Flat-panel plants move large glass sheets between stations inside cleanrooms, where people carry dust in and break glass.
We want to supply them with a floor-mounted six-axis robot arm that carries a three-tine fork for sheet glass.

1. Volume: 300 a year.
2. Payload 130 kg including the tool, with its centre up to 300 mm ahead of the tool face. Reach 3,100 mm, from the vertical axis to the wrist centre.
3. Sheets measure up to 1,500 x 1,850 mm and weigh up to 25 kg. They are carried upright or flat and may be touched on one face only.
4. The stations' supports leave three lanes for the tines, 180 mm wide, 1,400 mm long, at 520 mm pitch and open at one end.
5. A sheet must not fall if air or power fails, or if the grip leaks at one point.
6. Stations stand all round the arm, so there may be no blind sector. A half turn with a sheet at full stretch may take 4 s.
7. Repeatability at the tool face: ±0.2 mm.
8. Cleanroom to ISO 14644-1 class 5, 10 to 45 °C, surfaces wiped with alcohol. The plant offers dust extraction through a hose of 19 mm bore at the arm's foot.
9. Mass with fork at most 1,500 kg, for the raised floors.
10. The floor plate is fixed: eight M24 anchors on an 836 mm circle, in four pairs 18° apart, and two 20 mm locating pins on the same circle.
11. Other tools must fit: ISO 9409-1 face, 160 mm pitch circle, M10.
12. The arm runs from our existing cabinet (400 V, six servo outputs, 24 V) and 6 bar air. All cables to the cabinet must unplug at the foot.
13. Works cost at most 60,000 euros without the cabinet.

The designer's answer:

**What the reach does to the joints**

I split the reach into 350 mm from axis 1 to axis 2, 1,250 mm to the elbow and 1,500 mm to the wrist centre. The tool face lies 230 mm beyond. Stretched level, payload and links load axis 2 with 9.81 × (130 × 3.28 + 78 × 2.7 + 167 × 1.4 + 210 × 0.55) ≈ 9,700 N m, using estimated link masses. I design for 10,800 N m.

The elbow needs about 4,000 N m. At the wrist, the full payload asks 130 × 9.81 × 0.53 = 676 N m. The fork asks more: 51 kg at about 0.82 m, the sheet at 1.43 m and some 3 kg m from the last wrist link make 9.81 × (51 × 0.82 + 25 × 1.43 + 3) ≈ 790 N m.

**Keeping motors out of the wrist**

Motors in the wrist would save three long shafts. But moving three 10 kg motors 1.8 m forwards adds 530 N m at axis 2, which has only about 120 N m to spare at full stretch and 10 °C. So they stand in a row behind the elbow, 156 mm apart, and drive through the forearm.

**Gas carries over half of axis 2**

Without help, axis 2 needs a motor of 10,800 / (236 × 0.85) = 54 N m, and a reducer beyond the 7,000 N m one. I add a counterbalance between turret and link arm: a pulling cylinder, piston 50 mm and rod 28 mm, with two nitrogen accumulators. With the arm level, 250 bar on 1,348 mm² pulls 33.7 kN at a lever of 188 mm, or 6,330 N m. The drive holds the remaining 4,470 N m.

A coil spring is simpler. One that is slack with the arm upright and reaches the same force with it level gives only 19 kN at 30° above level. That is 3,800 N m against 9,350 N m, and the drive can't hold the rest. A preloaded spring could, but it must be fitted under load; the gas unit is pinned in place first and charged afterwards.

Overfilling is the gas unit's danger. Filled to 270 bar instead of 194 with the arm upright, it would reach at least 367 bar with the arm level, and more if the arm comes down fast and warms the gas, above its 350 bar rating. So a relief valve behind the manifold opens at 320 bar and lets the oil into the counterbalance's own housing, which is closed with sealant and catches it. Warmth alone doesn't open the valve: at 45 °C the 250 bar become 250 × 318 / 293 = 271 bar.

**What the drives give**

Two motor sizes serve all six axes: 24 N m and 9.5 N m, with brakes and resolvers inside.

- Axis 1: 24 × 188 × 0.8 = 3,610 N m; reducer 4,900 N m. With about 3,000 kg m² at full stretch it reaches 95°/s in 1.4 s.
- Axis 2: 24 × 236 × 0.85 = 4,810 N m against 4,470 N m at full stretch, or 4,690 N m at 10 °C. With the link arm 60° up and the forearm folded back, weight and counterbalance pull the same way: 1,080 + 27,150 × 0.146 × 318 / 293 = 5,380 N m at 45 °C. Holding this takes 5,380 / 236 = 23 of the motor's 24 N m; moving against it goes 12 % over the rating, far below the peak.
- Axis 3: 4,810 N m against 4,000 N m; reducer 4,900 N m.
- Axes 4 and 5: 9.5 × 110 × 0.8 = 836 N m against 790 N m; reducers 840 N m.
- Axis 6: 600 N m, set by its reducer, against about 400 N m from fork and sheet.

The reducers are cycloidal. A planetary gearbox with one arc minute of play would move the wrist 0.9 mm at 3.1 m. The reducers' own preloaded bearings carry the main joints, so the castings need no separate ones there.

**Cables through axis 1, and more than one turn**

A motor on axis 1's centre would block the cables. I set it 150 mm aside and let a 20-tooth pinion drive an 80-tooth gear on a hollow reducer. The harness rises through a tube of 92 mm bore, from a slack turn in the base.

With a fixed stop, the 32 mm pin alone takes 6° out of the circle. So the pin pushes a trailing stop that slides 15° each way in the base. The range becomes ±185°, with the buffers 3° beyond.

**Three shafts inside each other**

Axis 4 turns a 50 mm tube, axis 5 a 30 mm tube inside it, and axis 6 a 15 mm shaft inside that. Two 8M belts drive the tubes; the middle motor drives the shaft directly. At 23 N m peak a belt pulls 23 / 0.038 = 600 N, about half of what it is allowed.

The 15 mm shaft runs at 3,070 rpm. Held only at its ends, 1.54 m apart, it would whirl near 770 rpm. Two needle bearings inside each tube cut the spans to about 480 mm. I estimate the first whirl of the whole set at 4,500 rpm.

The shafts lie 55 mm below the elbow axis. This lets the elbow's 30 mm input gear cross 15 mm above the outer tube. In the wrist, mitre gears and two more belts lead to axes 5 and 6.

**Castings for the links**

Base, turret, link arm, forearm and wrist are hollow A356 sand castings. Welded steel boxes would need no patterns, but each would need long welding and stress relief, 300 times a year. The cost aim decides for castings, with 3 mm of stock only where a face is machined.

Iron is stiffer. But the aluminium castings weigh about 500 kg by estimate, and iron at half the wall would add some 170 kg and use up the whole mass allowance.

Patterns ask for draft, and the cores need openings to stand on. Several openings double as windows for belts and cables. Shafts are ground steel, hardened where needles run. Boxes and flat covers are laser-cut sheet. Motors, reducers, bearings, belts, cylinder and accumulators are bought.

**A fork that keeps hold**

Tines 140 mm wide leave 20 mm each side in the lanes. Each is an aluminium box section, 30 mm high with 4 mm walls. Carbon tines would be lighter, but fork and sheet weigh 76 kg of the 130 kg allowed, so cost decides for aluminium.

Each tine has four 80 mm cups on its own vacuum circuit, with its own ejector and non-return valve. Each cup has a flow valve that throttles a leak. If a whole tine fails, eight cups at 0.6 bar and a friction of 0.5 hold 8 × 302 × 0.5 = 1,200 N, against the sheet's 245 N at rest and 25 × √(9.81² + (1.66² × 4.5)²) ≈ 400 N in a full-speed turn.

**Clean outside, extracted inside**

A stainless shroud covers the base and a stainless sleeve the forearm's waist. The reducers are greased and have lip seals. A pan shuts the base from below, and a port draws air out of it into the plant's hose.

Power and data plug in at the rear of the base. One conduit runs inside the link arm to the forearm's motors. A second runs outside, with air and signals for the fork's valves.

**Order of assembly and service**

The base is bolted down, then takes the axis 1 reducer, the turret, the axis 2 reducer and the link arm. The counterbalance is pinned in. The wrist is built on a bench, joined to the forearm, and hung on the elbow as one unit. Fork and harness follow. The input gears of axes 2 and 3 sit on their motors' shafts, so each comes out with its motor. A 6 mm pin through a cartridge at each axis finds its zero.

**Check against the brief**

1. Volume: met; no process here needs more than 300 a year to pay.
2. Reach: met, 3,100 mm. Payload: met by the drives at full stretch, with axis 2's load taken a tenth above the estimate. Folded back at 45 °C, axis 2 moves at 12 % over its continuous rating, so its mean load over the working cycle has to be worked out before release, and long work there tested; above 24 N m at the motor it needs a larger one. The tilting load on the wrist reducers' bearings is to be tested too.
3. Sheets: not shown yet; the wrist needs 790 of 836 N m, a thin margin that rests on the fork's estimated weight. The fork has to be weighed; above 56 kg it needs lighter tines.
4. Lanes: met; tines 140 mm wide and 1,650 mm long at 520 mm pitch.
5. Holding: met for a leak at one cup, and for loss of power: the brakes close and the ejectors run on without current. The holding time after loss of air is to be tested; if it is short, each 0.15 l circuit needs a reservoir.
6. No blind sector: met, 370°. Half turn: about 3.3 s on rated torque, to be timed.
7. Repeatability: to be tested.
8. Cleanroom class: to be tested, as is how paint, seals and conduits bear the alcohol. At 45 °C the counterbalance should stay below its 350 bar rating; to be tested. If it is overfilled, its relief valve opens at 320 bar; how far the pressure overshoots with the arm coming down at full speed is to be tested. The extraction port takes the 19 mm hose.
9. Mass: met, about 1,330 kg by estimate.
10. Floor plate: met, eight M24 holes in pairs 18° apart and two 20 mm pin holes on 836 mm.
11. Tool face: met, six M10 on 160 mm.
12. Air and plugs: met. Cabinet: open until the buyer confirms 32 A peak for each of axes 1 to 3, 16 A for each of axes 4 to 6, and 9 A at 24 V.
13. Cost: not costed; to be done against the 60,000 euros before release. Sand castings, two motor sizes and the aluminium fork serve it.

Weak spots that I accept, except for the buffers and the lifting eye:

- With the fork's conduit on, axes 4 and 6 are kept to half a turn each way.
- A main buffer absorbs about 300 J, the stretched arm at about 25°/s. After a harder crash, buffer and stop are replaced. At 95°/s the arm carries 0.5 × 3,000 × 1.66² ≈ 4,100 J, so a safe halt from full speed is missed. Before release the buffers and stops of the three main axes must be made strong enough for it. The buffers' stroke, and the size of the pin, lugs and dowels that take the force, have to be worked out and may cost travel, of which axis 1 can spare only 10°, and axis 2 next to none at its lower end, where the level link arm gives the full reach. The model still has the weaker buffers and stops.
- Turning one wrist axis disturbs those beyond it, and the controller must compensate.
- The turret's well is open at the top and has to be wiped out. If the class test finds dust from it, it needs a cover.
- The link arm's lifting eye passes only about 3 mm from the turret and 5 mm from the counterbalance. Eye and turret stay as cast there, which can use up the 3 mm, so the gap has to be measured on the first castings, and the eye made thinner or machined there.

design.py (build123d, millimetres) builds the pieces and their assembly, and ends with product, the parts list, where each made piece names the folder of its shop programs. Its other words: bodies: what moves as one, the first standing still; joins: how the copies of a body hold; joints: a tree, each at 0 in the pose drawn; loops: pins that close a linkage; couples: gears, screws, belts and cables; followers: pushed along until they touch; cables: drawn only; order: each copy with the way it comes from, and how far; show: about six seconds of the product at work; stands: false if it is held, hung or bolted down; mounted: what a wall, door or bench holds; pushed: stays until it is moved on; yearly: how many are made in a year; spec: the ratings, loads, sizes and flows of such a product; drives: what moves each axis; tools: tool points with their payload. Part 1 of 5:

FILE: design.py
"""Six-axis cleanroom robot for 130 kg and 3100 mm reach, with a three-tine fork for sheet glass."""
import math
from functools import cache
from typing import NamedTuple

from build123d import *


# ---------------------------------------------------------------- axes
A2_X, A2_Z = 350, 750                # axis 2 from axis 1 and from the floor
LINK_L = 1250                        # axis 2 to axis 3
DROP = 55                            # axis 4 lies below axis 3
FORE_L = 1500                        # axis 3 to the wrist centre
HAND_L = 230                         # wrist centre to the flange face
POSE = dict(A1=20, A2=-51.5, A3=132.5, A4=36, A5=-117, A6=0)
TRAVEL = dict(A1=(-185, 185), A2=(-146, 0), A3=(-119, 155), A4=(-350, 350), A5=(-125, 125), A6=(-350, 350))
ZEROING = dict(A1=0, A2=-90, A3=90, A4=0, A5=-120, A6=0)       # here a gauge pin drops through each zero cartridge into the next link

# ---------------------------------------------------------------- shop practice
STOCK = 3                            # left on castings for machining
DRAFT = 1.5                          # degrees, on walls that a pattern forms
PLAY = 0.1                           # on the diameter of a spigot
PRESS = 0.04                         # on the radius of a pressed bush or tube
BEARING_PRESS = 0.02                 # on the diameter of a bearing's seat
CUP_PRESS = 0.03                     # and of a needle bearing's, which has no shoulder
JOURNAL = 0.01                       # k5, on the diameter of a shaft in a bearing
BOND = 0.04                          # on the diameter of a seat with retaining compound
LEAD_IN, SEAT_LEAD = 0.5, 1          # chamfers on shaft ends, and on seats and spigots
END_PLAY = 0.2
PITCH = {3: 0.5, 4: 0.7, 5: 0.8, 6: 1, 8: 1.25, 10: 1.5, 12: 1.75, 16: 2, 24: 3}
CLEAR = {3: 3.4, 4: 4.5, 5: 5.5, 6: 6.6, 8: 9, 10: 11, 12: 13.5, 16: 17.5, 24: 25}
CAP_HEAD = {3: 5.5, 4: 7, 5: 8.5, 6: 10, 8: 13, 10: 16, 12: 18, 16: 24, 24: 36}
CAP_KEY = {3: 2.5, 4: 3, 5: 4, 6: 5, 8: 6, 10: 8, 12: 10, 16: 14, 24: 19}
BUTTON_HEAD = {5: 9.5, 6: 10.5}
SHEET = 2                            # boxes and flat covers
GASKET_T, GASKET_W, GASKET_SQUEEZED = 2, 9, 1.4      # foam tape in the lids
GAUGE_PIN = 6                        # the service pin that zeroes the axes
DOWEL_L = {6: 16, 10: 24, 20: 60}    # ISO 2338
SLOT_RUN = 4                         # a dowel's slot is this much longer than wide
WASHER = {8: (8.4, 16, 1.6), 12: (13, 24, 2.5), 16: (17, 30, 3)}      # ISO 7089
CONTACT_WASHER = {6: (6.4, 14, 1.2), 8: (8.4, 18, 1.4)}


class Reducer(NamedTuple):
    """A cycloidal reducer."""
    d: float                         # case flange
    pilot: float
    length: float
    front: float                     # the flange's two faces, behind the output face
    back: float
    carrier: float
    bore: float
    case_pcd: float
    case_n: int
    case_m: int
    out_pcd: float
    out_angles: tuple
    out_m: int
    through: bool                    # the output screws pass through the carrier from behind
    ratio: int
    dowel: int                       # one clocks the case, one the carrier
    dowel_at: tuple                  # the carrier's: radius, angle


class Motor(NamedTuple):
    """A servomotor with brake and resolver; its flange face is z = 0 and its shaft points to +z."""
    square: float
    length: float
    flange: float
    spigot: float
    pcd: float
    m: int
    shaft: float
    shaft_l: float


class Key(NamedTuple):
    shaft: float
    wide: float
    high: float
    sunk: float
    long: float


class Stop(NamedTuple):
    """An arc beside a reducer, between two angles; a lug of the next link meets the buffers on its struck ends."""
    inner: float
    outer: float
    high: float
    start: float
    end: float
    struck: tuple                    # its start, its end
    screws: int


def every(count, start=0):
    return tuple(start + 360 * k / count for k in range(count))


# ---------------------------------------------------------------- bought units
R1 = Reducer(570, 490, 190, 35, 85, 430, 142, 532, 24, 16, 340, tuple(a + 17 * k for a in (37.5, 227.5) for k in range(6)), 16, False, 47, 10, (170, 180))
R2 = Reducer(420, 350, 132, 38, 90, 290, 46, 386, 20, 16, 220, tuple(a + 14 * k for a in every(3, 39) for k in range(4)), 16, True, 236, 10, (70, 60))
R3 = Reducer(325, 284, 120, 30, 65, 236, 28, 304, 24, 10, 196, every(24), 12, False, 236, 10, (70, 60))
R4 = Reducer(205, 150, 70, 7, 50, 125, 66, 186, 12, 8, 100, every(12), 10, True, 110, 6, (52, 15))
R5 = Reducer(192, 152, 62, 47, 62, 112, 32, 172, 20, 8, 84, every(12), 10, True, 110, 6, (48, 15))
R6 = Reducer(159, 125, 70, 12, 42, 104, 36, 143, 16, 6, 76, every(10), 10, False, 80, 6, (44, 18))
INPUT_SEALS, SEAL_W = {R1: (120, 140), R2: (65, 85), R3: (30, 47)}, 7      # in the covers that shut the main reducers' backs
CASE_PINS = (90, 270)                # a case's two pin holes: for its dowel, and for the gauge pin
CASE_NOSE = 7                        # a case ends this far behind its output face
SPIGOT = 4                           # depth of a carrier or motor spigot in its seat
BIG = Motor(190, 215, 16, 180, 215, 12, 28, 80)
SMALL = Motor(145, 180, 12, 110, 165, 10, 24, 50)
KEY15, KEY30, KEY50 = Key(15, 5, 5, 3, 16), Key(30, 8, 5, 3.1, 20), Key(50, 14, 6, 4, 22)      # DIN 6885-1, and the low form of DIN 6885-3
MOTOR_KEY_W, MOTOR_KEY_OUT, KEY_PLAY = 8, 3, 0.06
BEARINGS = {"6006": (30, 55, 13), "6009": (45, 75, 16), "6013": (65, 100, 18), "6910": (50, 72, 12), "3306": (30, 72, 30.2)}
NEEDLES = {"HK1516": (15, 21, 16), "NK15/16": (15, 23, 16), "HK3020": (30, 38, 20), "RNA4905": (30, 42, 17), "AXK1528": (15, 28, 4)}
PIVOT_SEAL = (75, 100, 10)           # DIN 3760
BELT_PITCH, BELT_W, BELT_BACK, PULLEY_W = 8, 20, 1.5, 24       # 8M; the belt's back from its pitch line
ARM_PULLEY, WRIST_PULLEY = 30, 26                    # teeth
TAKE_UP = 1.5                        # a draw screw slides the A4 or A5 motor this far either way to set its belt
BELL_FLANGE, BELL_D, BELL_NOSE, BELL_STEP, BELL_BORE = 8, 96, 86, 30, 78           # bearing bells of these two motors
ROLLER_D, ROLLER_HUB, ROLLER_THROW, ROLLER_SUNK = 34, 26, 5, 6                     # belt tensioners
MITRE_M, MITRE_Z, MITRE_FACE, MITRE_NEAR, MITRE_FAR = 3, 20, 11, 21, 45     # near, far: its faces from the apex
MITRE_HUB, MITRE_WAY = 48, 67        # its hub, and the holes that it passes

# ---------------------------------------------------------------- base
FOOT_R, FOOT_H, FOOT_TOP_R, FOOT_BORE_R, SOLE_H = 450, 115, 400, 250, 40
BASE_H, BASE_TOP_R, BASE_WALL, DECK_T, RIB_T = 318, 354, 42, 42, 24
A1_Z = 335                           # output face of the A1 reducer
DECK_Z = A1_Z - R1.back
ANCHOR_PCD, ANCHOR_SEAT_Z = 836, 42
ANCHOR_ANGLES = tuple(a + b for a in every(4, 45) for b in (-9, 9))
PAD_X = -398                         # flat for the connector box
CABLE_WAY = (130, 56, 76)            # width, height, middle above the floor
RIM_R = 324                          # inside the wall above the deck
PAN_D, PAN_SUNK, PAN_PCD = 596, 7, 560                 # the pan that shuts the sole
LOOP_R, LOOP_BEND, LOOP_Z = 185, 90, 32                # the cables' slack turn on the pan
TRACK_R, TRACK_W, TRACK_PLAY, TRACK_ANGLE, TRACK_END = 306, 42, 0.2, 90, 34.6      # track of the A1 trailing stop; its end in degrees from its middle
TRACK_GROOVE, TRACK_CORNER = (60, 12, 30.5), 10        # undercut for the stop's tongue: width, height, degrees each way
A1_STOP = Stop(TRACK_R - TRACK_W / 2 + TRACK_PLAY, TRACK_R + TRACK_W / 2 - TRACK_PLAY, 50, TRACK_ANGLE - 14, TRACK_ANGLE + 14, (True, True), 0)
DOG_H, DOG_ANGLE, TONGUE_R = 76, 4, 335
STOP_PIN_D, STOP_PIN_R, STOP_PIN_IN, STOP_PIN_OUT = 32, 304, 50, 27                # under the turret
SHROUD_T, SHROUD_TOP_R, SHROUD_FOOT_R, SHROUD_HOLE_R, SHROUD_BEND = 1.5, 364, 391, 329, 5
BOX = (340, 214, 118)                # connector box: wide, high, deep
BOX_Z = 121
RDC_BOX = (250, 88, 76)              # resolver box: wide, deep, high
BOARD = (200, 76, 1.6)
BOARD_HOLES, BOARD_HOLE_D = [(x, y) for x in (-95, -32, 32, 95) for y in (-33, 33)], 3.2
STANDOFF_H = 8
LUG_T, LUG_L, EARTH_FACE = 2, 23.5, 28                 # earth lug: its palm, its reach from the screw, and its spot face
CLINCH = {4: (5.4, 7.9), 5: (6.4, 8.7)}                # self-clinching nuts: hole, body
LID_SKIRT, LID_GAP, CORNER_GAP = 22, 0.3, 0.3

# ---------------------------------------------------------------- turret
PLATE_Z, PLATE_R, DRUM_R, DRUM_Z, TURRET_WALL = 330, 416, 335, 425, 32
BARREL_R, RELIEF_R, MOTOR_WINDOW = 250, 258, 370
TURRET_REAR, TURRET_RIGHT, TURRET_LEFT = -405, -92, 240
TURRET_SIDE = [(TURRET_REAR, 345), (TURRET_REAR, 612), (-150, 670), (200, 950)]     # the well's rim, up to the barrel
TURRET_CHIN = [(545, 594), (400, 450), (350, 345)]
A2_Y = -100                          # output face of the A2 reducer
A2_SEAT_Y = A2_Y + R2.back
A2_FLANGE_Y, A2_FLANGE_D, A2_FLANGE_T, A2_FLANGE_PCD = 55, 320, 15, 296
GEAR_M, PINION_Z, WHEEL_Z, GEAR_W, BACKLASH = 3, 20, 80, 30, 0.15
A1_MOTOR_ANGLE, A1_MOTOR_Z, GEAR_Z = 155, 430, 352
A1_CENTRES = GEAR_M * (PINION_Z + WHEEL_Z) / 2
PINION_ROOM, PINION_WALL, PINION_PAD = 80, 16, 15                                  # its pocket, the wall behind it, and that wall's degrees each way
A1_GRIP = 42                                                                       # under the carrier screws' washers
SLEEVE_D, SLEEVE_BORE, SLEEVE_KEY = 140, 110, 16                                   # the reducer's hollow input
TUBE_D, TUBE_WALL, TUBE_L = 100, 4, 290                                            # cable tube
BRACKET_Y, BRACKET_T = -385, 35
BRACKET_SIDE = [(-478, 400), (-412, 748), (-335, 748), (-140, 460), (20, 370)]
REAR_COVER, REAR_COVER_AT = (205, 235), (16, 478)
CONDUIT_PORTS = [(195, 472), (275, 466)]
BUFFER, BUFFER_PLATE = (36, 48, 30), 3                                             # wide, high, thick
STOP_M, STOP_GRIP, STOP_DOWEL = 16, 35, 20
A2_FRONT_STOP, A2_REAR_STOP = Stop(213, 249, 62, -55, 47, (False, True), 4), Stop(213, 249, 62, 235, 303, (True, False), 4)
A2_LUG, A2_LUG_H = (58, 78), 76
A2_LUG_FOOT = 18                     # degrees by which its root spreads each way on the hub
A1_GAUGE, A2_GAUGE, A3_GAUGE, A5_GAUGE_R = (341, 105), (231, -90), (228, 220), 116     # zero cartridges: radius, angle

# ---------------------------------------------------------------- counterbalance
TRUNNION = (-360, -225, 650)
EYE_X, EYE_Z = -10, 200              # on the link arm
CB_REAR, CB_FRONT, CB_WALL = -158, 395, 14
CB_W, CB_H, CB_WAIST, CB_CROWN = 224, 280, 130, 176
CB_BOSS_Y = 121.5
CB_RIB, CB_RIBS = (12, 12, 4), [(CB_CROWN / 2 - 1, 90), (32, CB_H / 2 - 1)]      # lengthwise ribs on each lobe
MANIFOLD_T, END_PLATE_T = 30, 10
CB_SCREWS = [(y, z) for y in (-64, 64) for z in (-112, 112)] + [(-94, 0), (94, 0)]
PISTON_D, ROD_D, BARREL_D, BARREL_L, PISTON_X = 50, 28, 65, 360, 120
ACCU_D, ACCU_L, ACCU_Z, PORT_Z = 90, 260, 80, 25
PIN_D, PIN_PLAY, BUSH_WALL, BUSH_L, BUSH_RIM = 25, 0.03, 1.5, 20, 35
TRUNNION_HEAD, EYE_PIN_HEAD = (66, 8, 48), (54, 6, 40)                             # diameter, height, pitch circle of its screws
O_RING, O_RING_SEAT = (8, 2), (12, 1.5)
ACCU_SEAL, GAUGE_SEAL = (18.7, 26, 1.5), (13.74, 20.57, 2.03)                      # bonded seals M18 and G1/4
EYE_W, EYE_R, EYE_SHANK, CLEVIS_GAP, EAR_T, EAR_R = 25, 32, 55, 36, 37, 55

# ---------------------------------------------------------------- link arm
LINK_WALL, LINK_CROWN = 38, 14
LINK_ROWS = [  # x, outer y, inner y, front z, rear z, outer and inner corner radius
    (-150, -235, -108, -140, 130, 45, 30),
    (-20, -312, -106, -206, 196, 70, 30),
    (110, -346, -105, -210, 184, 80, 30),
    (240, -356, -108, -200, 136, 78, 30),
    (400, -357, -117, -180, 119, 70, 30),
    (600, -349, -132, -156, 115, 62, 30),
    (800, -334, -148, -137, 111, 55, 30),
    (980, -315, -161, -127, 109, 46, 30),
    (1120, -297, -168, -127, 116, 38, 28),
    (1250, -283, -170, -140, 140, 30, 26)]
HUB_R, HUB_T, MOUTH, MOUTH_R = 205, 45, (-140, -20), 180
MOUTH_TIP, SLOT_END = -76, EYE_X + 40      # the wall ends blunt at the mouth's lower horn and under the rod eye
A3_Y = -165                          # output face of the A3 reducer
HEAD_R, HEAD_Y, RECESS_R, RECESS_Y = 146, -286, 122, -200
LINK_PLATE, LINK_PLATE_AT = (190, 180), (610, -358, -28)
LINK_CLAMPS = [(200, -356, -45), (610, -358, -35), (1075, -308, -12)]
LINK_PLUGS = [(820, -150, -10), (1010, -162, -10)]
LIFT_EYE, LIFT_EYE_Y, LIFT_EYE_T = (190, 200), -95, 11      # it passes between the turret and the counterbalance
A3_STOP, A3_LUG, A3_LUG_H, A3_LEDGE = Stop(166, 202, 52, -2, 38, (True, True), 2), (170, 190), 61, (-14, 50)

# ---------------------------------------------------------------- forearm
ARM_REAR, ARM_FRONT, ARM_WALL, ARM_END_WALL = -200, 570, 20, 18
ARM_ROWS = [  # x, right y, left y, bottom z, top z, corner radius
    (ARM_REAR - STOCK, -80, 80, -300, 190, 20),
    (-90, -80, 80, -283, 168, 24),
    (30, -86, 86, -250, 136, 36),
    (160, -98, 98, -218, 104, 62),
    (300, -107, 107, -192, 78, 88),
    (440, -111, 111, -174, 63, 103),
    (ARM_FRONT - 20, -110, 110, -166, 56, 106)]
ARM_NOSE_D, A3_BOSS_R, A3_MOTOR_Y = 228, 166, 116
A3_SEAT_Y = A3_Y + R3.back
A3_BOSS_L, A3_BOSS_BLEND = 48, 96    # behind the seat; the blend covers the end of the reducer's bore
MOTOR_PITCH = 156
BELT_COVER, BELT_COVER_AT = (84, 380), (-148, 84, -55)
A5_BELT_X, A4_BELT_X, REAR_BEARING_X, COUPLING_L = -110, -66, -50, 55
COUPLING_X = A5_BELT_X - PULLEY_W / 2 - 2 - COUPLING_L
DRAW_Z, DRAW_R = 17, 90              # a draw screw's head, from its motor's face and axis
A4_X = 1185                          # output face of the A4 reducer
EXT_END = A4_X - R4.back
EXT_D, EXT_WAIST, EXT_BORE, EXT_FLANGE, EXT_SPIGOT, EXT_PCD = 218, 140, 100, 25, 150, 192         # the waist leaves room for a straight nutrunner
SLEEVE_T, SLEEVE_END, SLEEVE_SEAM = 1.5, 1203, 0.3                                                # seam: degrees
VALVE_BOX, VALVE_BOX_AT = (380, 130, 116), (510, 0, 83)
VALVE_BOX_FEET = [(x, y) for x in (360, 520) for y in (-40, 40)]

# ---------------------------------------------------------------- wrist
NECK_X = A4_X - FORE_L
WRIST_ROWS = [
    (NECK_X + 20, -103, 103, -103, 103, 98),
    (-230, -122, 118, -106, 106, 80),
    (-155, -132, 137, -109, 109, 56),
    (-75, -134, 147, -112, 112, 32),
    (0, -134, 149, -113, 113, 18)]
CHEEK_R, CHEEK_LEFT, CHEEK_RIGHT, FORK_GAP, WRIST_WALL, NECK_D = 114, 150, -135, 84, 17, 208
SWIVEL_R, SWIVEL_Y, NOSE_R = 98, 82, 80
SWIVEL_BORES = (116, 90, 44)         # cored: toward A6, the pivot and the A5 reducer
A5_Y, A6_X = SWIVEL_Y - STOCK, 192   # output faces
POCKET_Y, STUB_BEARING_Y, A6_BELT_Y, A5_BELT_Y = -104, -50, -118, -143.2
A5_STUB_X, A6_STUB_X, ROLLER_X, ROLLER_Z = -236, -152, -50, 46.4
THROAT_END, PAD_D, PAD_H, PAD_R, PAD_SUNK = TRAVEL["A5"][1] + 2, 40, 16, 136, 9                   # A5 buffers in the throat
TIP_X = -110                         # closed end of the A6 shaft's front bearing
COVER_R, COVER_TAIL_R, COVER_H, COVER_WALL, COVER_RIM = 98, 56, 30, 6, 16
COVER_CLAMPS, COVER_BOSS = [(-250, 0), (-30, 60)], 50
CAP_T, CAP_BOSS = 14, 140
PIVOT_FLANGE, PIVOT_FLANGE_T, PIVOT_COLLAR, PIVOT_PCD, PIVOT_END = 104, 8, PIVOT_SEAL[0], 90, -50
PIVOT_SUNK = 3                       # the heads of its screws stay below the A6 belt
FLANGE_D, FLANGE_T, FLANGE_HUB, FLANGE_PCD, FLANGE_BORE = 190, 20, 118, 160, 100                  # ISO 9409-1-160-6-M10
FLANGE_RIM, FLANGE_RIM_H = 200, 10   # that standard's outer centring diameter; behind it the flange is smaller, to pass the wrist body

# ---------------------------------------------------------------- fork
SLANT, ADAPTER_L, ADAPTER_D, ADAPTER_WALL, ADAPTER_T, ADAPTER_PLATE = 34, 265, 120, 5, 12, (240, 230)
TINE_W, TINE_T, TINE_WALL, TINE_L, TINE_PITCH = 140, 30, 4, 1580, 520
BEAM_BOTTOM, BEAM_TOP, BEAM_CORNER, BEAM_T, TONGUE_L = -140, 170, (190, 240), 21.8, 120
CAP_PLUG, CAP_WALL, CAP_RIBS = 8, 3, (-32, 0, 32)      # tine cap
CUPS = (280, 700, 1120, 1540)        # along a tine
RAIL_W, RAIL_BORE, RAIL_ENDS, STEM_L = 20, 6.8, (135, 1568), 11.5      # vacuum rail in each tine, and the stems screwed into it
ADAPTER_SPIGOT, ADAPTER_BORE, TUBE_SUNK, DRIVER_SLOT = 6, 80, 2, (18, 30, 8.5)
CUP_D, G14 = 80, (13.16, 1.337)


# ================================================================ frames
X, Y, Z = Vector(1, 0, 0), Vector(0, 1, 0), Vector(0, 0, 1)
HERE = Location()
SUB = Mode.SUBTRACT
ON_FLOOR = (Align.CENTER, Align.CENTER, Align.MIN)


def face(at, way):
    """A place on a face: z points out of it along way."""
    return Location(Plane(origin=at, x_dir=Y if abs(way.X) > 0.9 else X, z_dir=way))


def up(z):
    return Pos(0, 0, z)


def ring(place, pcd, angles):
    return [place * Rot(0, 0, a) * Pos(pcd / 2, 0, 0) for a in angles]


def grid(place, across, along):
    return [place * Pos(i * across / 2, j * along / 2) for i in (-1, 1) for j in (-1, 1)]


def lean(high):
    """The draft over that height."""
    return high * math.tan(math.radians(DRAFT))


def polar(r, angle):
    return r * math.cos(math.radians(angle)), r * math.sin(math.radians(angle))


FLIP = Rot(180, 0, 0)
TURRET = Rot(0, 0, POSE["A1"])
LINK = TURRET * Pos(A2_X, 0, A2_Z) * Rot(0, POSE["A2"], 0)
ARM = LINK * Pos(LINK_L, 0, 0) * Rot(0, POSE["A3"], 0)
WRIST = ARM * Pos(FORE_L, 0, -DROP) * Rot(POSE["A4"], 0, 0)
HAND = WRIST * Rot(0, POSE["A5"], 0)
POSE["A6"] = round(math.degrees(math.atan2(-Plane(HAND).y_dir.Z, Plane(HAND).z_dir.Z)))
FLANGE = HAND * Rot(POSE["A6"], 0, 0)
TOOL = FLANGE * face((HAND_L, 0, 0), X)
FORK = TOOL * up(ADAPTER_L) * Rot(SLANT, 0, 0)          # x across the fork, y up its tines, z toward the glass
EYE = (TURRET.inverse() * LINK * Pos(EYE_X, TRUNNION[1], EYE_Z)).position - Vector(TRUNNION)
BALANCER = TURRET * Pos(TRUNNION) * Rot(0, -math.degrees(math.atan2(EYE.Z, EYE.X)), 0)
EYE_REACH = EYE.length


# ================================================================ features
class Seat(NamedTuple):
    """A round face milled at a place, with all that stands over it up to high; hole is the room left by the core, and mouth the height of its lead-in."""
    name: str
    at: Location
    d: float
    high: float
    hole: float = 0
    mouth: float = 0


class Holes(NamedTuple):
    """A set of like holes, each entering at its place. With a pitch they are tapped to that depth."""
    name: str
    at: list
    d: float
    depth: float
    pitch: float = 0
    sunk: tuple = ()                 # counterbore: diameter, depth
    reamed: bool = False
    through: bool = False            # a thread that runs out at the far side


class Slot(NamedTuple):
    """It runs along its place's x and goes in along -z."""
    name: str
    at: Location
    wide: float
    depth: float


def pilot(name, at, d, high, hole=0):
    """A seat that a spigot or bearing enters."""
    return Seat(name, at, d, high, hole, high)


def dowel_holes(name, at, d, play=PLAY):
    return Holes(name, at, d + play, DOWEL_L[d] / 2 + 1, reamed=True)


def dowel_slot(name, at, d):
    """Radial: the pilot centres the reducer, and a dowel far from it only clocks it."""
    return Slot(name, at, d + PLAY, DOWEL_L[d] / 2 + 1)


def tapped(name, at, m, depth, through=False):
    return Holes(name, at, m, depth, PITCH[m], through=through)


def clearance(name, at, m, depth, sunk=0):
    return Holes(name, at, CLEAR[m], depth, sunk=(CAP_HEAD[m] + 2, sunk) if sunk else ())


def drilled(holes):
    """Diameter and full depth of the drill that makes these holes."""
    if holes.pitch:
        return round(holes.d - holes.pitch + 0.01, 1), holes.depth + (4 if holes.through else 3) * holes.pitch
    if holes.reamed:
        return round(holes.d) - 0.5 if holes.d > 13 else round(holes.d - 0.2, 1), holes.depth + 0.5
    return holes.d, holes.depth


def turned(profile):
    """A body of revolution about z from (radius, z) corners; a third number rounds that corner."""
    with BuildPart() as part:
        with BuildSketch(Plane.XZ):
            add(outline(profile))
        revolve(axis=Axis.Z)
    return part.part


def outline(corners):
    """A flat shape from (u, v) corners; a third number rounds that corner."""
    with BuildSketch() as shape:
        area = sum(a[0] * b[1] - b[0] * a[1] for a, b in zip(corners, corners[1:] + corners[:1]))
        Polygon(*[c[:2] for c in (corners if area > 0 else corners[::-1])], align=None)
        for u, v, r in (c for c in corners if len(c) == 3):
            fillet(shape.vertices().sort_by_distance((u, v, 0))[0], r)
    return shape.sketch


def rounded(wide, high, r):
    with BuildSketch() as shape:
        RectangleRounded(wide, high, r) if r else Rectangle(wide, high)
    return shape.sketch


def sector(inner, outer, start, end):
    with BuildSketch() as shape:
        with BuildLine():
            a = CenterArc((0, 0), outer, start, end - start)
            b = CenterArc((0, 0), inner, start, end - start)
            Line(a @ 0, b @ 0)
            Line(a @ 1, b @ 1)
        make_face()
    return shape.sketch


def egg(r, tail_r, tail_x):
    """Two circles and their tangents."""
    a = math.degrees(math.acos((r - tail_r) / tail_x))
    (x0, y0), (x1, y1) = polar(r, a), polar(tail_r, a)
    with BuildSketch() as shape:
        with BuildLine():
            ThreePointArc((x0, -y0), (r, 0), (x0, y0))
            Line((x0, y0), (tail_x + x1, y1))
            ThreePointArc((tail_x + x1, y1), (tail_x - tail_r, 0), (tail_x + x1, -y1))
            Line((tail_x + x1, -y1), (x0, -y0))
        make_face()
    return shape.sketch


def prism(shape, at, z0, z1, edge=0, taper=0):
    """A flat shape raised from z0 to z1 at a place, its upper edge rounded."""
    with BuildPart() as part:
        with BuildSketch(Plane.XY.offset(z0)):
            add(shape)
        extrude(amount=z1 - z0, taper=taper)
        if edge:
            fillet(part.faces().sort_by(Axis.Z)[-1].edges(), edge)
    return part.part.moved(at)


def post(at, d, z0, z1, mode=Mode.ADD):
    """Adds or cuts a cylinder from z0 to z1 at one place or several."""
    with Locations(*[p * up(z0) for p in (at if isinstance(at, list) else [at])]):
        Cylinder(d / 2, z1 - z0, align=ON_FLOOR, mode=mode)


def boss(places, d, z0, z1):
    """Adds a drafted cylinder, d across at z1."""
    with Locations(*[p * up(z0) for p in places]):
        Cone(d / 2 + lean(z1 - z0), d / 2, z1 - z0, align=ON_FLOOR)


def block(xs, ys, zs, mode=Mode.ADD):
    with Locations((xs[0], ys[0], zs[0])):
        Box(xs[1] - xs[0], ys[1] - ys[0], zs[1] - zs[0], align=Align.MIN, mode=mode)


def cut_seats(seats):
    for seat in seats:
        post(seat.at, seat.d, 0, seat.high, SUB)
        if seat.mouth:
            with Locations(seat.at * up(seat.mouth - 2 * SEAT_LEAD)):
                Cone(seat.d / 2 - SEAT_LEAD, seat.d / 2 + 2 * SEAT_LEAD, 3 * SEAT_LEAD, align=ON_FLOOR, mode=SUB)


def cut_holes(sets, above=0.0):
    """Drills, taps and counterbores; a drill leaves its point."""
    for holes in sets:
        (d, depth), r = drilled(holes), holes.d / 2
        mouth = [(r, above)]
        if holes.sunk:
            mouth = [(holes.sunk[0] / 2, above), (holes.sunk[0] / 2, -holes.sunk[1]), (r, -holes.sunk[1])]
        wall = [(r, -holes.depth), (d / 2, -holes.depth)] if holes.pitch else [(r, -depth)] if holes.reamed else []
        tool = turned([(0, above), *mouth, *wall, (d / 2, -depth), (0, -depth - 0.3 * d)])
        add([tool.moved(place) for place in holes.at], mode=SUB)


def oblong(run, wide):
    with BuildSketch() as shape:
        SlotCenterToCenter(run, wide)
    return shape.sketch


def cut_slots(slots):
    for slot in slots:
        add(prism(oblong(SLOT_RUN, slot.wide), slot.at, -slot.depth, 0), mode=SUB)


def section(x, y0, y1, z0, z1, r, inner_r=None, crown=0):
    """A rounded section across x; with a crown its -y side is an arc."""
    with BuildSketch(Plane.YZ.offset(x)) as shape:
        with BuildLine():
            Polyline((y0 + crown, z0), (y1, z0), (y1, z1), (y0 + crown, z1))
            if crown:
                ThreePointArc((y0 + crown, z1), (y0, (z0 + z1) / 2), (y0 + crown, z0))
            else:
                Line((y0, z1), (y0, z0))
        make_face()
        fillet(shape.vertices().sort_by(Axis.X)[:2], r)
        fillet(shape.vertices().sort_by(Axis.X)[-2:], inner_r or r)
    return shape.sketch


def lofted(rows, wall=0, crown=0):
    """The skin through rows, or with a wall the room inside it."""
    with BuildPart() as part:
        loft([section(x, y0 + wall, y1 - wall, z0 + wall, z1 - wall, *[max(r - wall, 8) for r in radii], crown=crown)
              for x, y0, y1, z0, z1, *radii in rows])
    return part.part


def cut_keyway(key, z):
    """In a shaft along z, on its +x side."""
    with BuildSketch() as slot:
        SlotOverall(key.long, key.wide, rotation=90)
    add(prism(slot.sketch, face((key.shaft / 2 - key.sunk, 0, z), X), 0, key.high + 1), mode=SUB)


def key_place(key, z):
    return face((key.shaft / 2 - key.sunk, 0, z), X)


def cut_hub(d, z0, z1, wide, out, play=BOND):
    """A bore along z with a keyway on its +x side."""
    post(HERE, d + play, z0, z1, SUB)
    block((0, d / 2 + out), (-wide / 2, wide / 2), (z0, z1), SUB)


def stepped(steps, bore=0, edge=LEAD_IN):
    """The turned profile of a shaft from (diameter, from z, to z) steps, with a chamfer at each end."""
    corners = [(d / 2, z) for d, z0, z1 in steps for z in (z0, z1)]
    (r0, z0), (r1, z1) = corners[0], corners[-1]
    return [(bore / 2, z0), (r0 - edge, z0), (r0, z0 + edge), *corners[1:-1], (r1, z1 - edge), (r1 - edge, z1), (bore / 2, z1)]


def flank(module, teeth, backlash, pitch_r=None):
    """Half a tooth as (radius, angle from its middle), from the root to the tip: 20 degree involute."""
    r = pitch_r or module * teeth / 2
    base, root, tip = r * math.cos(math.radians(20)), r - 1.25 * module, r + module
    involute = lambda at: math.tan(math.acos(base / at)) - math.acos(base / at)
    half = (math.pi * module / 2 - backlash) / (2 * r) + involute(r)
    start = max(base, root)
    points = [(at, math.degrees(half - involute(at))) for at in (start + (tip - start) * (k / 4) ** 1.5 for k in range(5))]
    return ([(root, points[0][1])] if root < base else []) + points


def spur_outline(teeth):
    side = flank(GEAR_M, teeth, BACKLASH)
    root, foot = side[0]
    with BuildSketch() as shape:
        with BuildLine():
            for a in every(teeth):
                for way in (-1, 1):
                    points = [polar(r, a + way * b) for r, b in side]
                    Spline(*points[-5:])
                    if len(points) > 5:
                        Line(*points[:2])
                ThreePointArc(*[polar(side[-1][0], a + way * side[-1][1]) for way in (-1, 0, 1)])
                ThreePointArc(*[polar(root, a + b) for b in (foot, 180 / teeth, 360 / teeth - foot)])
        make_face()
    return shape.sketch


def tray(long, wide, high):
    """A floor on z = 0 with four walls folded up; sizes are outside ones."""
    bend = 2 * SHEET
    with BuildPart() as part:
        for across, along, turn in ((long, wide, 0), (wide, long, 90)):
            channel = outline([(-across / 2, high), (-across / 2, 0, bend), (across / 2, 0, bend), (across / 2, high), (across / 2 - SHEET, high),
                               (across / 2 - SHEET, SHEET, SHEET), (SHEET - across / 2, SHEET, SHEET), (SHEET - across / 2, high)])
            add(prism(channel, Rot(0, 0, turn) * face((0, 0, 0), -Y), bend - along / 2, along / 2 - bend))
            with Locations(*ring(Rot(0, 0, turn) * up(bend + 1), across - SHEET, every(2))):
                Box(SHEET, along - 2 * (SHEET + CORNER_GAP), high - bend - 1, align=ON_FLOOR)
    return part.part


def lid_size(box):
    return box[0] + 2 * (SHEET + LID_GAP), box[1] + 2 * (SHEET + LID_GAP), LID_SKIRT


def lid_place(box):
    return up(box[2] + SHEET + GASKET_SQUEEZED) * FLIP


def lid_gasket(box):
    """Foam tape on the lid's inside, drawn free; the box's rim sinks into it."""
    with BuildSketch() as frame:
        RectangleRounded(box[0] - 1, box[1] - 1, 2)
        Rectangle(box[0] - 1 - 2 * GASKET_W, box[1] - 1 - 2 * GASKET_W, mode=SUB)
    return prism(frame.sketch, HERE, SHEET, SHEET + GASKET_T)


def lid_screws(box, out=SHEET + LID_GAP):
    """Four places on a box's two short walls, that far outside them."""
    return [face((i * (box[0] / 2 + out), j * box[1] / 4, box[2] - 11), X * i) for i in (-1, 1) for j in (-1, 1)]


def lid_holes(box):
    return [lid_place(box).inverse() * p for p in lid_screws(box)], CLEAR[5]


# ================================================================ where the units sit, each in the frame of its link
AT_R1 = up(A1_Z)
AT_R2_CASE, AT_R2 = face((A2_X, A2_Y, A2_Z), -Y), face((0, A2_Y, 0), -Y)
AT_R3_CASE, AT_R3 = face((0, A3_Y, 0), -Y), face((LINK_L, A3_Y, 0), -Y)
AT_R4_CASE, AT_R4 = face((A4_X, 0, -DROP), X), face((NECK_X, 0, 0), X)
AT_R5 = face((0, A5_Y, 0), -Y)
AT_R6 = face((A6_X, 0, 0), X)
AT_M1 = Rot(0, 0, A1_MOTOR_ANGLE) * Pos(A1_CENTRES, 0, A1_MOTOR_Z) * FLIP * Rot(0, 0, 180)
AT_A2_FLANGE = face((A2_X, A2_FLANGE_Y, A2_Z), Y)
AT_M2 = AT_A2_FLANGE * up(A2_FLANGE_T) * FLIP * Rot(0, 0, 180)
AT_M3 = face((0, A3_MOTOR_Y, 0), -Y)
AT_M5, AT_M6, AT_M4 = (face((ARM_REAR - abs(k) * BELL_FLANGE, 0, k * MOTOR_PITCH - DROP), X) for k in (1, 0, -1))
AT_BELLS = [AT_M4 * Rot(0, 0, 180), AT_M5]              # y points away from the belt
AT_EXT = face((ARM_FRONT, 0, -DROP), X)


def case_ring(at, unit, behind):
    return ring(at * up(-behind), unit.case_pcd, every(unit.case_n, 180 / unit.case_n))


def out_ring(at, unit, ahead=0):
    return ring(at * up(ahead), unit.out_pcd, unit.out_angles)


def case_pins(at, unit):
    """On the face by which the case is bolted down."""
    return ring(at * up(-(unit.front if unit is R5 else unit.back)), unit.case_pcd, CASE_PINS)


def carrier_pin(at, unit):
    r, angle = unit.dowel_at
    return ring(at, 2 * r, [angle])[0]


def motor_ring(at, motor, behind=0):
    return ring(at * up(-behind) * FLIP, motor.pcd, every(4, 45))


def flipped(places):
    return [p * FLIP for p in places]


def stop_place(seat, stop):
    """A stop is drawn astride its own y axis."""
    return seat * Rot(0, 0, (stop.start + stop.end) / 2 - 90)


def stop_ends(stop):
    return [90 + k * (stop.end - stop.start) / 2 for k in (-1, 1)]


def stop_ring(stop, steps, seat=None):
    """Places counted in screw pitches; the screws are evenly spaced, and clear of those of the buffers."""
    pcd = stop.inner + stop.outer
    first, last = (end + k * math.degrees((36 if struck else 20) / (pcd / 2)) for end, k, struck in zip(stop_ends(stop), (1, -1), stop.struck))
    return ring(stop_place(seat, stop) if seat else HERE, pcd, [first + (last - first) * k / (stop.screws - 1) for k in steps])


def stop_screws(stop, seat=None):
    return stop_ring(stop, range(stop.screws), seat)


def stop_dowels(stop, seat=None):
    """They take the blow; the screws only hold the stop down."""
    return stop_ring(stop, sorted({0.5, stop.screws - 1.5}), seat)


def buffer_places(stop):
    middle = ((stop.inner + stop.outer) / 2, 0, stop.high - BUFFER[1] / 2 - 1)
    return [Rot(0, 0, end) * face(middle, Y * k) for end, k, struck in zip(stop_ends(stop), (-1, 1), stop.struck) if struck]


def gauge_holes(place, through):
    """A zero cartridge's thread, and the gauge pin's way on to the next link."""
    return [tapped("zero cartridge", [place], 12, 12), Holes("gauge pin", [place], GAUGE_PIN + 1, through)]


def zero_hole(*places):
    return Holes("zero hole", list(places), GAUGE_PIN, 8, reamed=True)


def oil_hole(place, wall):
    return Holes("oil plug", [place], 16, wall, 1.5, through=True)


# ================================================================ base
ANCHORS = ring(up(ANCHOR_SEAT_Z), ANCHOR_PCD, ANCHOR_ANGLES)
AT_BOX = face((PAD_X, 0, BOX_Z), -X) * Rot(0, 0, 180)
BOX_FEET = [AT_BOX * Pos(y, z - BOX_Z) for y in (-130, 130) for z in (60, 96)]
BASE_EARTH = AT_BOX * Pos(88, 40 - BOX_Z, 5)            # on a boss that stands through the box's floor
BASE_CLAMP = Pos(-278, 0, SOLE_H + 4)                   # holds the cables ahead of their slack turn
AT_PAN = up(PAN_SUNK) * FLIP
PAN_SCREWS = ring(AT_PAN, PAN_PCD, every(6, 30))
A1_ZERO = Pos(*polar(A1_GAUGE[0], A1_GAUGE[1] + ZEROING["A1"]), BASE_H)
SHROUD_SCREWS = ring(up(BASE_H), 682, every(6, 30))
AT_PORT = face((PAD_X, -188, 60), -X)
TRACK_CORNERS = [TRACK_R + k * (TRACK_W / 2 - TRACK_CORNER) for k in (-1, 1)] + [TRACK_ANGLE + k * (TRACK_END - math.degrees(TRACK_CORNER / TRACK_R)) for k in (-1, 1)]      # their centres: radii, angles
BASE_SEATS = [
    Seat("sole", FLIP, 2 * FOOT_R + 10, STOCK, 2 * FOOT_BORE_R - 10),
    Seat("pan seat", AT_PAN, PAN_D + 4, PAN_SUNK, 2 * FOOT_BORE_R - 10),
    Seat("rim", up(BASE_H), 2 * BASE_TOP_R + 10, STOCK, 2 * RIM_R - 10),
    Seat("reducer seat", up(DECK_Z), R1.d + 10, STOCK, R1.pilot - 10),
    pilot("reducer pilot", up(DECK_Z - 45), R1.pilot + PLAY, 45, R1.pilot - 10),
    Seat("bare earth face", BASE_EARTH, EARTH_FACE, 1),
    *(Seat("anchor seat", p, 40, FOOT_H - ANCHOR_SEAT_Z) for p in ANCHORS)]
BASE_SLOTS = [dowel_slot("A1 case dowel", case_pins(AT_R1, R1)[0], R1.dowel)]
BASE_HOLES = [
    clearance("anchor screws", ANCHORS, 24, ANCHOR_SEAT_Z),
    tapped("reducer case", case_ring(AT_R1, R1, R1.back), R1.case_m, DECK_T, through=True),
    tapped("shroud", SHROUD_SCREWS, 6, 14),
    Holes("floor pins", ring(FLIP, ANCHOR_PCD, every(2, 90)), 20, 20, reamed=True),
    zero_hole(A1_ZERO),
    tapped("pan", PAN_SCREWS, 6, 14),
    tapped("cable clamp", [Pos(BASE_CLAMP.position.X, 0) * AT_PAN], 10, BASE_CLAMP.position.Z - PAN_SUNK, through=True),
    tapped("connector box", BOX_FEET, 8, 16),
    tapped("earth", [BASE_EARTH], 8, 19),
    Holes("extraction port", [AT_PORT], 16, 14, 1.5),
    Holes("extraction passage", [AT_PORT], 10, 74)]


@cache
def base_casting():
    top, deck, inner, under = BASE_H + STOCK, DECK_Z + STOCK, BASE_TOP_R - BASE_WALL, DECK_Z - DECK_T
    shell = turned([(FOOT_R, -STOCK), (FOOT_R - lean(16 + STOCK), 16, 10), (FOOT_TOP_R, FOOT_H, 8), (FOOT_TOP_R - 19, FOOT_H, 4), (BASE_TOP_R, top), (RIM_R, top), (RIM_R, deck, 10),
                    (R1.pilot / 2 - STOCK, deck), (R1.pilot / 2 - STOCK, under), (inner + 12, under, 14), (338, 105, 20), (398, SOLE_H + 2, 10),
                    (FOOT_BORE_R, SOLE_H, 6), (FOOT_BORE_R, -STOCK)])
    rib = outline([(R1.pilot / 2 + 10, SOLE_H - 8), (410, SOLE_H - 8), (350, under + 8), (R1.pilot / 2 + 10, under + 8)])
    with BuildPart() as part:
        add(shell)
        add([prism(rib, Rot(0, 0, a) * face((0, 0, 0), -Y), -RIB_T / 2, RIB_T / 2) for a in every(12, 15)])
        block((PAD_X - 60, PAD_X), (-250, 250), (-10, FOOT_H + 10), SUB)
        block((PAD_X, PAD_X + 30), (-BOX[0] / 2, BOX[0] / 2), (10, FOOT_H - 2))
        post(AT_PORT, 34, -30, 0)
        post(BASE_EARTH, 22, -10, 1)
        post(BASE_CLAMP, 34, -10, 0)
        for start in (TRACK_ANGLE + TRACK_END - 1, TRACK_ANGLE - TRACK_END - 6):       # the trailing stop's abutments
            add(prism(sector(R1.d / 2 + 7, RIM_R + 8, start, start + 7), HERE, DECK_Z - 5, DECK_Z + A1_STOP.high - 1))
        add(prism(rounded(*CABLE_WAY[:2], 20), face((PAD_X, 0, CABLE_WAY[2]), X), -5, 80), mode=SUB)
    return part.part


def make_base():
    wide, high, reach = TRACK_GROOVE
    with BuildSketch() as track:
        add(sector(*TRACK_CORNERS))
        offset(amount=TRACK_CORNER)
    with BuildSketch() as groove:
        SlotArc(Edge.make_circle(TRACK_R, start_angle=TRACK_ANGLE - reach, end_angle=TRACK_ANGLE + reach), wide)
    with BuildPart() as part:
        add(base_casting())
        cut_seats(BASE_SEATS)
        add(prism(track.sketch, HERE, DECK_Z, BASE_H + 1), mode=SUB)
        add(prism(groove.sketch, HERE, DECK_Z, DECK_Z + high), mode=SUB)
        cut_slots(BASE_SLOTS)
        cut_holes(BASE_HOLES)
    return part.part


# ================================================================ turret
A2_SEAT = face((A2_X, A2_SEAT_Y, A2_Z), -Y)
A2_STOP_SCREWS = stop_screws(A2_FRONT_STOP, A2_SEAT) + stop_screws(A2_REAR_STOP, A2_SEAT)
A2_STOP_DOWELS = stop_dowels(A2_FRONT_STOP, A2_SEAT) + stop_dowels(A2_REAR_STOP, A2_SEAT)
A2_FLANGE_SCREWS = ring(AT_A2_FLANGE, A2_FLANGE_PCD, every(8, 22.5))
AT_REAR_COVER = face((TURRET_REAR, *REAR_COVER_AT), -X)
REAR_COVER_SCREWS = grid(AT_REAR_COVER, REAR_COVER[0] - 30, REAR_COVER[1] - 50)
LUG_Y = TRUNNION[1] + CB_BOSS_Y + BUSH_WALL + 2         # the inner trunnion lug's face
TRUNNION_PINS = [face((TRUNNION[0], BRACKET_Y, TRUNNION[2]), -Y), face((TRUNNION[0], LUG_Y + BRACKET_T, TRUNNION[2]), Y)]
TRUNNION_SCREWS = [p for pin in TRUNNION_PINS for p in ring(pin, TRUNNION_HEAD[2], every(2))]
TURRET_GAUGE = Pos(*polar(*A1_GAUGE), PLATE_Z + 40)
AT_STOP_PIN = Pos(*polar(STOP_PIN_R, TRACK_ANGLE + 180), PLATE_Z + STOP_PIN_IN) * FLIP
WELL_CLAMP = face((0, TURRET_RIGHT + TURRET_WALL - 1, DRUM_Z + 60), Y) * Rot(0, 0, -90)       # holds the cables where they leave axis 1
TURRET_OIL = Pos(*polar(100, 70), DRUM_Z + 4)
PORT_PLACES = [face((x, A2_SEAT_Y - STOCK, z), -Y) for x, z in CONDUIT_PORTS]
A1_SCREWS = out_ring(AT_R1, R1, A1_GRIP)
TURRET_SEATS = [
    pilot("A1 carrier seat", AT_R1 * FLIP, R1.carrier + PLAY, A1_Z - PLATE_Z, 290),
    pilot("stop pin seat", AT_STOP_PIN, STOP_PIN_D, STOP_PIN_IN),
    *(Seat("A1 screw seat", p, WASHER[16][1] + 2, A1_MOTOR_Z + STOCK - p.position.Z) for p in A1_SCREWS),
    Seat("A1 motor face", AT_M1 * FLIP, 244, STOCK, 70),
    pilot("A1 motor pilot", AT_M1 * up(SPIGOT + 1) * FLIP, BIG.spigot + PLAY, SPIGOT + 1, 70),
    pilot("cable tube bore", up(DRUM_Z - TURRET_WALL - 1), TUBE_D, TURRET_WALL + 1, TUBE_D - 10),
    Seat("seat for the tube's barb", up(DRUM_Z - TURRET_WALL + STOCK) * FLIP, TUBE_D + 8, STOCK, TUBE_D - 10),
    Seat("A2 case seat", A2_SEAT, 2 * RELIEF_R - 8, STOCK, R2.pilot - 10),
    pilot("A2 case pilot", A2_SEAT * up(R2.back - R2.length - 2), R2.pilot + PLAY, R2.length - R2.back + 2, 260),
    pilot("A2 motor flange seat", AT_A2_FLANGE, A2_FLANGE_D + PLAY, 6, 260)]
TURRET_SLOTS = [dowel_slot("A1 carrier dowel", carrier_pin(AT_R1, R1) * FLIP, R1.dowel), dowel_slot("A2 case dowel", case_pins(AT_R2_CASE, R2)[0], R2.dowel)]
TURRET_HOLES = [
    clearance("A1 carrier", A1_SCREWS, R1.out_m, A1_GRIP),
    tapped("A1 motor", motor_ring(AT_M1, BIG), BIG.m, 22),
    tapped("A2 case", case_ring(AT_R2_CASE, R2, R2.back), R2.case_m, 32),
    tapped("A2 stops", A2_STOP_SCREWS, STOP_M, 34),
    dowel_holes("stop dowels", A2_STOP_DOWELS, STOP_DOWEL, -BEARING_PRESS),
    tapped("cable clamp", [WELL_CLAMP * up(1 - TURRET_WALL) * FLIP], 10, TURRET_WALL - 1, through=True),
    tapped("A2 motor flange", A2_FLANGE_SCREWS, 10, 21, through=True),
    tapped("rear cover", REAR_COVER_SCREWS, 6, 14),
    Holes("trunnion pins", TRUNNION_PINS, PIN_D, BRACKET_T, reamed=True),
    tapped("trunnion pin heads", TRUNNION_SCREWS, 6, 14),
    tapped("lifting gear", [face((x, BRACKET_Y, z), -Y) for x, z in ((-370, 475), (-215, 475), (-390, 430), (-255, 430))], 16, 22),
    *gauge_holes(TURRET_GAUGE, TURRET_GAUGE.position.Z - PLATE_Z),
    oil_hole(TURRET_OIL, TURRET_WALL + 4)]


def turret_side(wall=0):
    """The housing seen from the right: the well's sloping rim, the A2 barrel and its chin."""
    rear, rim, dip, brow = TURRET_SIDE
    cheek, chin, foot = TURRET_CHIN
    with BuildSketch() as shape:
        add(outline([(rear[0], PLATE_Z - 60), rim, (*dip, 400), brow, (A2_X, A2_Z), cheek, (*chin, 150), foot, (foot[0], PLATE_Z - 60)]))
        with Locations((A2_X, A2_Z)):
            Circle(BARREL_R)
        for corner in (brow, cheek):
            for v in [v for v in shape.vertices() if math.dist((v.X, v.Y), corner) < 60][:1]:
                fillet(v, 120)
        if wall:
            offset(amount=-wall)
    return shape.sketch


def turret_plan(wall=0):
    """The housing from above: it narrows toward its rear face."""
    return outline([(TURRET_REAR + wall, TURRET_RIGHT + wall - 1, 12), (700, TURRET_RIGHT + wall - 1), (700, TURRET_LEFT + 40 - wall), (60, TURRET_LEFT + 40 - wall),
                    (-190, TURRET_LEFT - 6 - wall, 300), (TURRET_REAR + wall, 128 - 0.6 * wall, 14)])


def turret_relief(wall=0):
    """Room on the right for the A2 reducer and the conduits."""
    with BuildPart() as part:
        post(A2_SEAT, 2 * (RELIEF_R + wall), STOCK - wall, 200)
        add(prism(outline([(150 - wall, 200), (700, 200), (700, 1100), (120 - wall, 1100), (120 - wall, A2_Z), (150 - wall, A2_Z)]), face((0, A2_SEAT_Y, 0), -Y), STOCK - wall, 200))
    return part.part

@cache
def turret_casting():
    side, wall, skin, well = face((0, 0, 0), -Y), TURRET_WALL, DRUM_Z - TURRET_WALL, TURRET_LEFT - 40
    foot, top, tip, knee, toe = BRACKET_SIDE
    with BuildPart() as housing:
        add(prism(turret_side(), side, -TURRET_LEFT, -TURRET_RIGHT))
        for end, r in ((-1, 36), (0, 14)):
            fillet([e for e in housing.faces().sort_by(Axis.Y)[end].edges() if e.center().Z > PLATE_Z - 50 and e.center().X > TURRET_REAR + 1], r)
        add(prism(turret_plan(), HERE, PLATE_Z + 10, 1100), mode=Mode.INTERSECT)
        add(turret_relief(), mode=SUB)
    with BuildPart() as room:
        add(prism(turret_side(wall), side, wall - TURRET_LEFT, 150))
        fillet([e for e in room.faces().sort_by(Axis.Y)[-1].edges() if e.center().Z > PLATE_Z and e.center().X > TURRET_REAR + wall + 1], 16)
        add(prism(outline([(TURRET_REAR, -150), (175, -150), (175, well, 70), (TURRET_REAR, well)]), HERE, DRUM_Z, 1100))
        add(prism(turret_plan(wall), HERE, DRUM_Z, 1050), mode=Mode.INTERSECT)
        add(turret_relief(wall + 6), mode=SUB)
        add(turned([(0, 6), (186, 6, 6), (196, -20, 8), (BARREL_R - wall + 2, -20), (BARREL_R - wall + 2, -60), (0, -60)]).moved(AT_A2_FLANGE), mode=SUB)
    with BuildPart() as outrigger:                      # the bracket, and the tray under the counterbalance
        add(prism(outline([foot, (*top, 40), (*tip, 50), (*knee, 200), (*toe, 60), (toe[0] + 90, PLATE_Z + 6), (toe[0] + 90, PLATE_Z - 20), (foot[0] - 10, PLATE_Z - 20)]),
                  side, 100, -BRACKET_Y, edge=9))
        add(turned([(0, PLATE_Z + 2), (400, PLATE_Z + 2), (640, 405), (640, 800), (0, 800)]), mode=Mode.INTERSECT)
        add(prism(outline([(-500, BRACKET_Y + BRACKET_T), (200, BRACKET_Y + BRACKET_T), (200, 0), (-500, 0)]), HERE, DRUM_Z - 8, 800), mode=SUB)
        add(prism(outline([(-520, -250), (-390, -90), (-520, -90)]), HERE, PLATE_Z, 500), mode=SUB)
    with BuildPart() as dish:
        add(prism(outline([(-450, BRACKET_Y + BRACKET_T, 20), (200, BRACKET_Y + BRACKET_T), (200, -124), (-385, -124, 20), (-450, -205, 20)]), HERE, PLATE_Z, DRUM_Z + 5))
        add(turned([(0, PLATE_Z + 34), (400, PLATE_Z + 34), (640, 436), (640, 500), (0, 500)]), mode=Mode.INTERSECT)
    with BuildPart() as drum:
        with Locations((0, -10, 0)):
            add(turned([(0, PLATE_Z + 5), (DRUM_R + 8, PLATE_Z + 5), (DRUM_R, DRUM_Z, 16), (0, DRUM_Z)]))
        block((-400, 400), (100, 400), (PLATE_Z, 500), SUB)
    with BuildPart() as underside:                      # cored out round the bolt ring
        with Locations((0, -10, 0)):
            add(turned([(0, PLATE_Z - 5), (DRUM_R - wall + 4, PLATE_Z - 5), (DRUM_R - wall, skin, 10), (0, skin)]))
        add(prism(outline([(TURRET_REAR + wall, -56, 10), (-200, -56), (-200, well), (TURRET_REAR + wall, 120, 10)]), HERE, PLATE_Z - 5, skin))
        add(prism(outline([(100, PLATE_Z - 5), (312, PLATE_Z - 5), (332, skin, 10), (100, skin)]), side, -well, -24))
        add(prism(outline([(-400, 98), (-190, well - 3), (400, well - 3), (400, 400), (-400, 400)]), HERE, PLATE_Z - 10, 500), mode=SUB)
        add(turned([(148, PLATE_Z - 10), (226, PLATE_Z - 10), (226, 352, 4), (192, 360, 8), (192, 500), (148, 500)]), mode=SUB)
        post(AT_STOP_PIN, STOP_PIN_D + 44, -30, STOP_PIN_IN + 10, SUB)
        add(prism(sector(R1.out_pcd / 2, A1_CENTRES + PINION_ROOM / 2 + PINION_WALL, A1_MOTOR_ANGLE - PINION_PAD, A1_MOTOR_ANGLE + PINION_PAD), HERE, PLATE_Z, DRUM_Z), mode=SUB)
        post(AT_M1, PINION_ROOM, -10, A1_MOTOR_Z - PLATE_Z + 5)
        post(HERE, TUBE_D - 2 * STOCK, PLATE_Z, DRUM_Z + 20)
    with BuildPart() as part:
        add(turned([(0, PLATE_Z), (PLATE_R, PLATE_Z, 6), (PLATE_R, PLATE_Z + 16, 8), (DRUM_R - 30, PLATE_Z + 36), (0, PLATE_Z + 36)]))
        add(outrigger.part - dish.part)
        add(drum.part)
        add(housing.part)
        add(room.part, mode=SUB)
        add(prism(outline([(TURRET_REAR + 1, 560), (TURRET_REAR + 1, 700, 30), (-320, 700, 40), (-240, 600), (-260, 560)]), side, -LUG_Y - BRACKET_T, -LUG_Y))
        post(AT_M1, 240, -STOCK, 15)
        post([TURRET_GAUGE, TURRET_OIL], 36, -22, 0)
        add(underside.part, mode=SUB)
        post(A2_SEAT, R2.pilot - 2 * STOCK, R2.back - R2.length + 1, 10, SUB)
        post(AT_A2_FLANGE, 272, -40, 20, SUB)
        post(AT_A2_FLANGE, MOTOR_WINDOW, 100, 250, SUB)
        post(PORT_PLACES, 56, -45, 5, SUB)
        post(HERE, TUBE_D + 14, DRUM_Z, 1000, SUB)
        post(HERE, TUBE_D + 20, DRUM_Z + 50, 1000, SUB)
        post(AT_M1, 264, -400, -100, SUB)
        post(AT_STOP_PIN, STOP_PIN_D - 2 * STOCK, STOCK, STOP_PIN_IN + 1, SUB)
        post(TRUNNION_PINS[1], 72, 0, 40, SUB)
        add(prism(rounded(130, 120, 25), AT_REAR_COVER * Pos(0, -20), -wall - 6, 5), mode=SUB)
    return part.part


def make_turret():
    with BuildPart() as part:
        add(turret_casting())
        cut_seats(TURRET_SEATS)
        cut_slots(TURRET_SLOTS)
        cut_holes(TURRET_HOLES, above=9)
    return part.part


# ================================================================ link arm
EAR_Y = TRUNNION[1] - CLEVIS_GAP / 2 - EAR_T            # outer face of the clevis
AT_EYE_PIN = face((EYE_X, EAR_Y + 8, EYE_Z), -Y)
EYE_PIN_SCREWS = ring(AT_EYE_PIN, EYE_PIN_HEAD[2], every(2))
LINK_EARTH = AT_R2 * Pos(-60, -20, HUB_T)
GAUGE_EAR, GAUGE_REACH = 26, (48, 78)                   # the zero cartridges' ears: top, and lengths at A2 and A3
LINK_GAUGES = [at * Pos(*polar(*gauge), GAUGE_EAR) for at, gauge in ((AT_R2, A2_GAUGE), (AT_R3, A3_GAUGE))]
AT_LINK_PLATE = face(LINK_PLATE_AT, -Y)
LINK_PLATE_SCREWS = grid(AT_LINK_PLATE, LINK_PLATE[0] - 30, LINK_PLATE[1] - 50)
LINK_CLAMP_PLACES = [face(p, -Y) for p in LINK_CLAMPS]
LINK_PLUG_PLACES = [face((x, y + 6, z), Y) for x, y, z in LINK_PLUGS]
A3_RING = face((LINK_L, RECESS_Y, 0), -Y)
LINK_SEATS = [
    pilot("A2 carrier seat", AT_R2 * FLIP, R2.carrier + PLAY, SPIGOT),
    pilot("A3 carrier seat", AT_R3 * FLIP, R3.carrier + PLAY, SPIGOT),
    Seat("A3 screw ring", A3_RING, R3.out_pcd + 32, STOCK, R3.out_pcd - 44),
    Seat("bare earth face", LINK_EARTH, EARTH_FACE, 1),
    Seat("eye pin head", AT_EYE_PIN, EYE_PIN_HEAD[0] + 2, 50)]
LINK_HOLES = [
    tapped("A2 carrier", flipped(out_ring(AT_R2, R2)), R2.out_m, 30),
    clearance("A3 carrier", out_ring(A3_RING, R3), R3.out_m, A3_Y - RECESS_Y),
    Holes("eye pin", [AT_EYE_PIN], PIN_D, 2 * EAR_T + CLEVIS_GAP - 8, reamed=True),
    tapped("eye pin head", EYE_PIN_SCREWS, 5, 12),
    dowel_holes("carrier dowels", flipped([carrier_pin(AT_R2, R2), carrier_pin(AT_R3, R3)]), R2.dowel),
    tapped("earth", [LINK_EARTH], 8, 19),
    *(holes for place, reach in zip(LINK_GAUGES, GAUGE_REACH) for holes in gauge_holes(place, reach)),
    tapped("plate", LINK_PLATE_SCREWS, 5, 12),
    tapped("conduit clamps", LINK_CLAMP_PLACES[::2], 10, 16)]
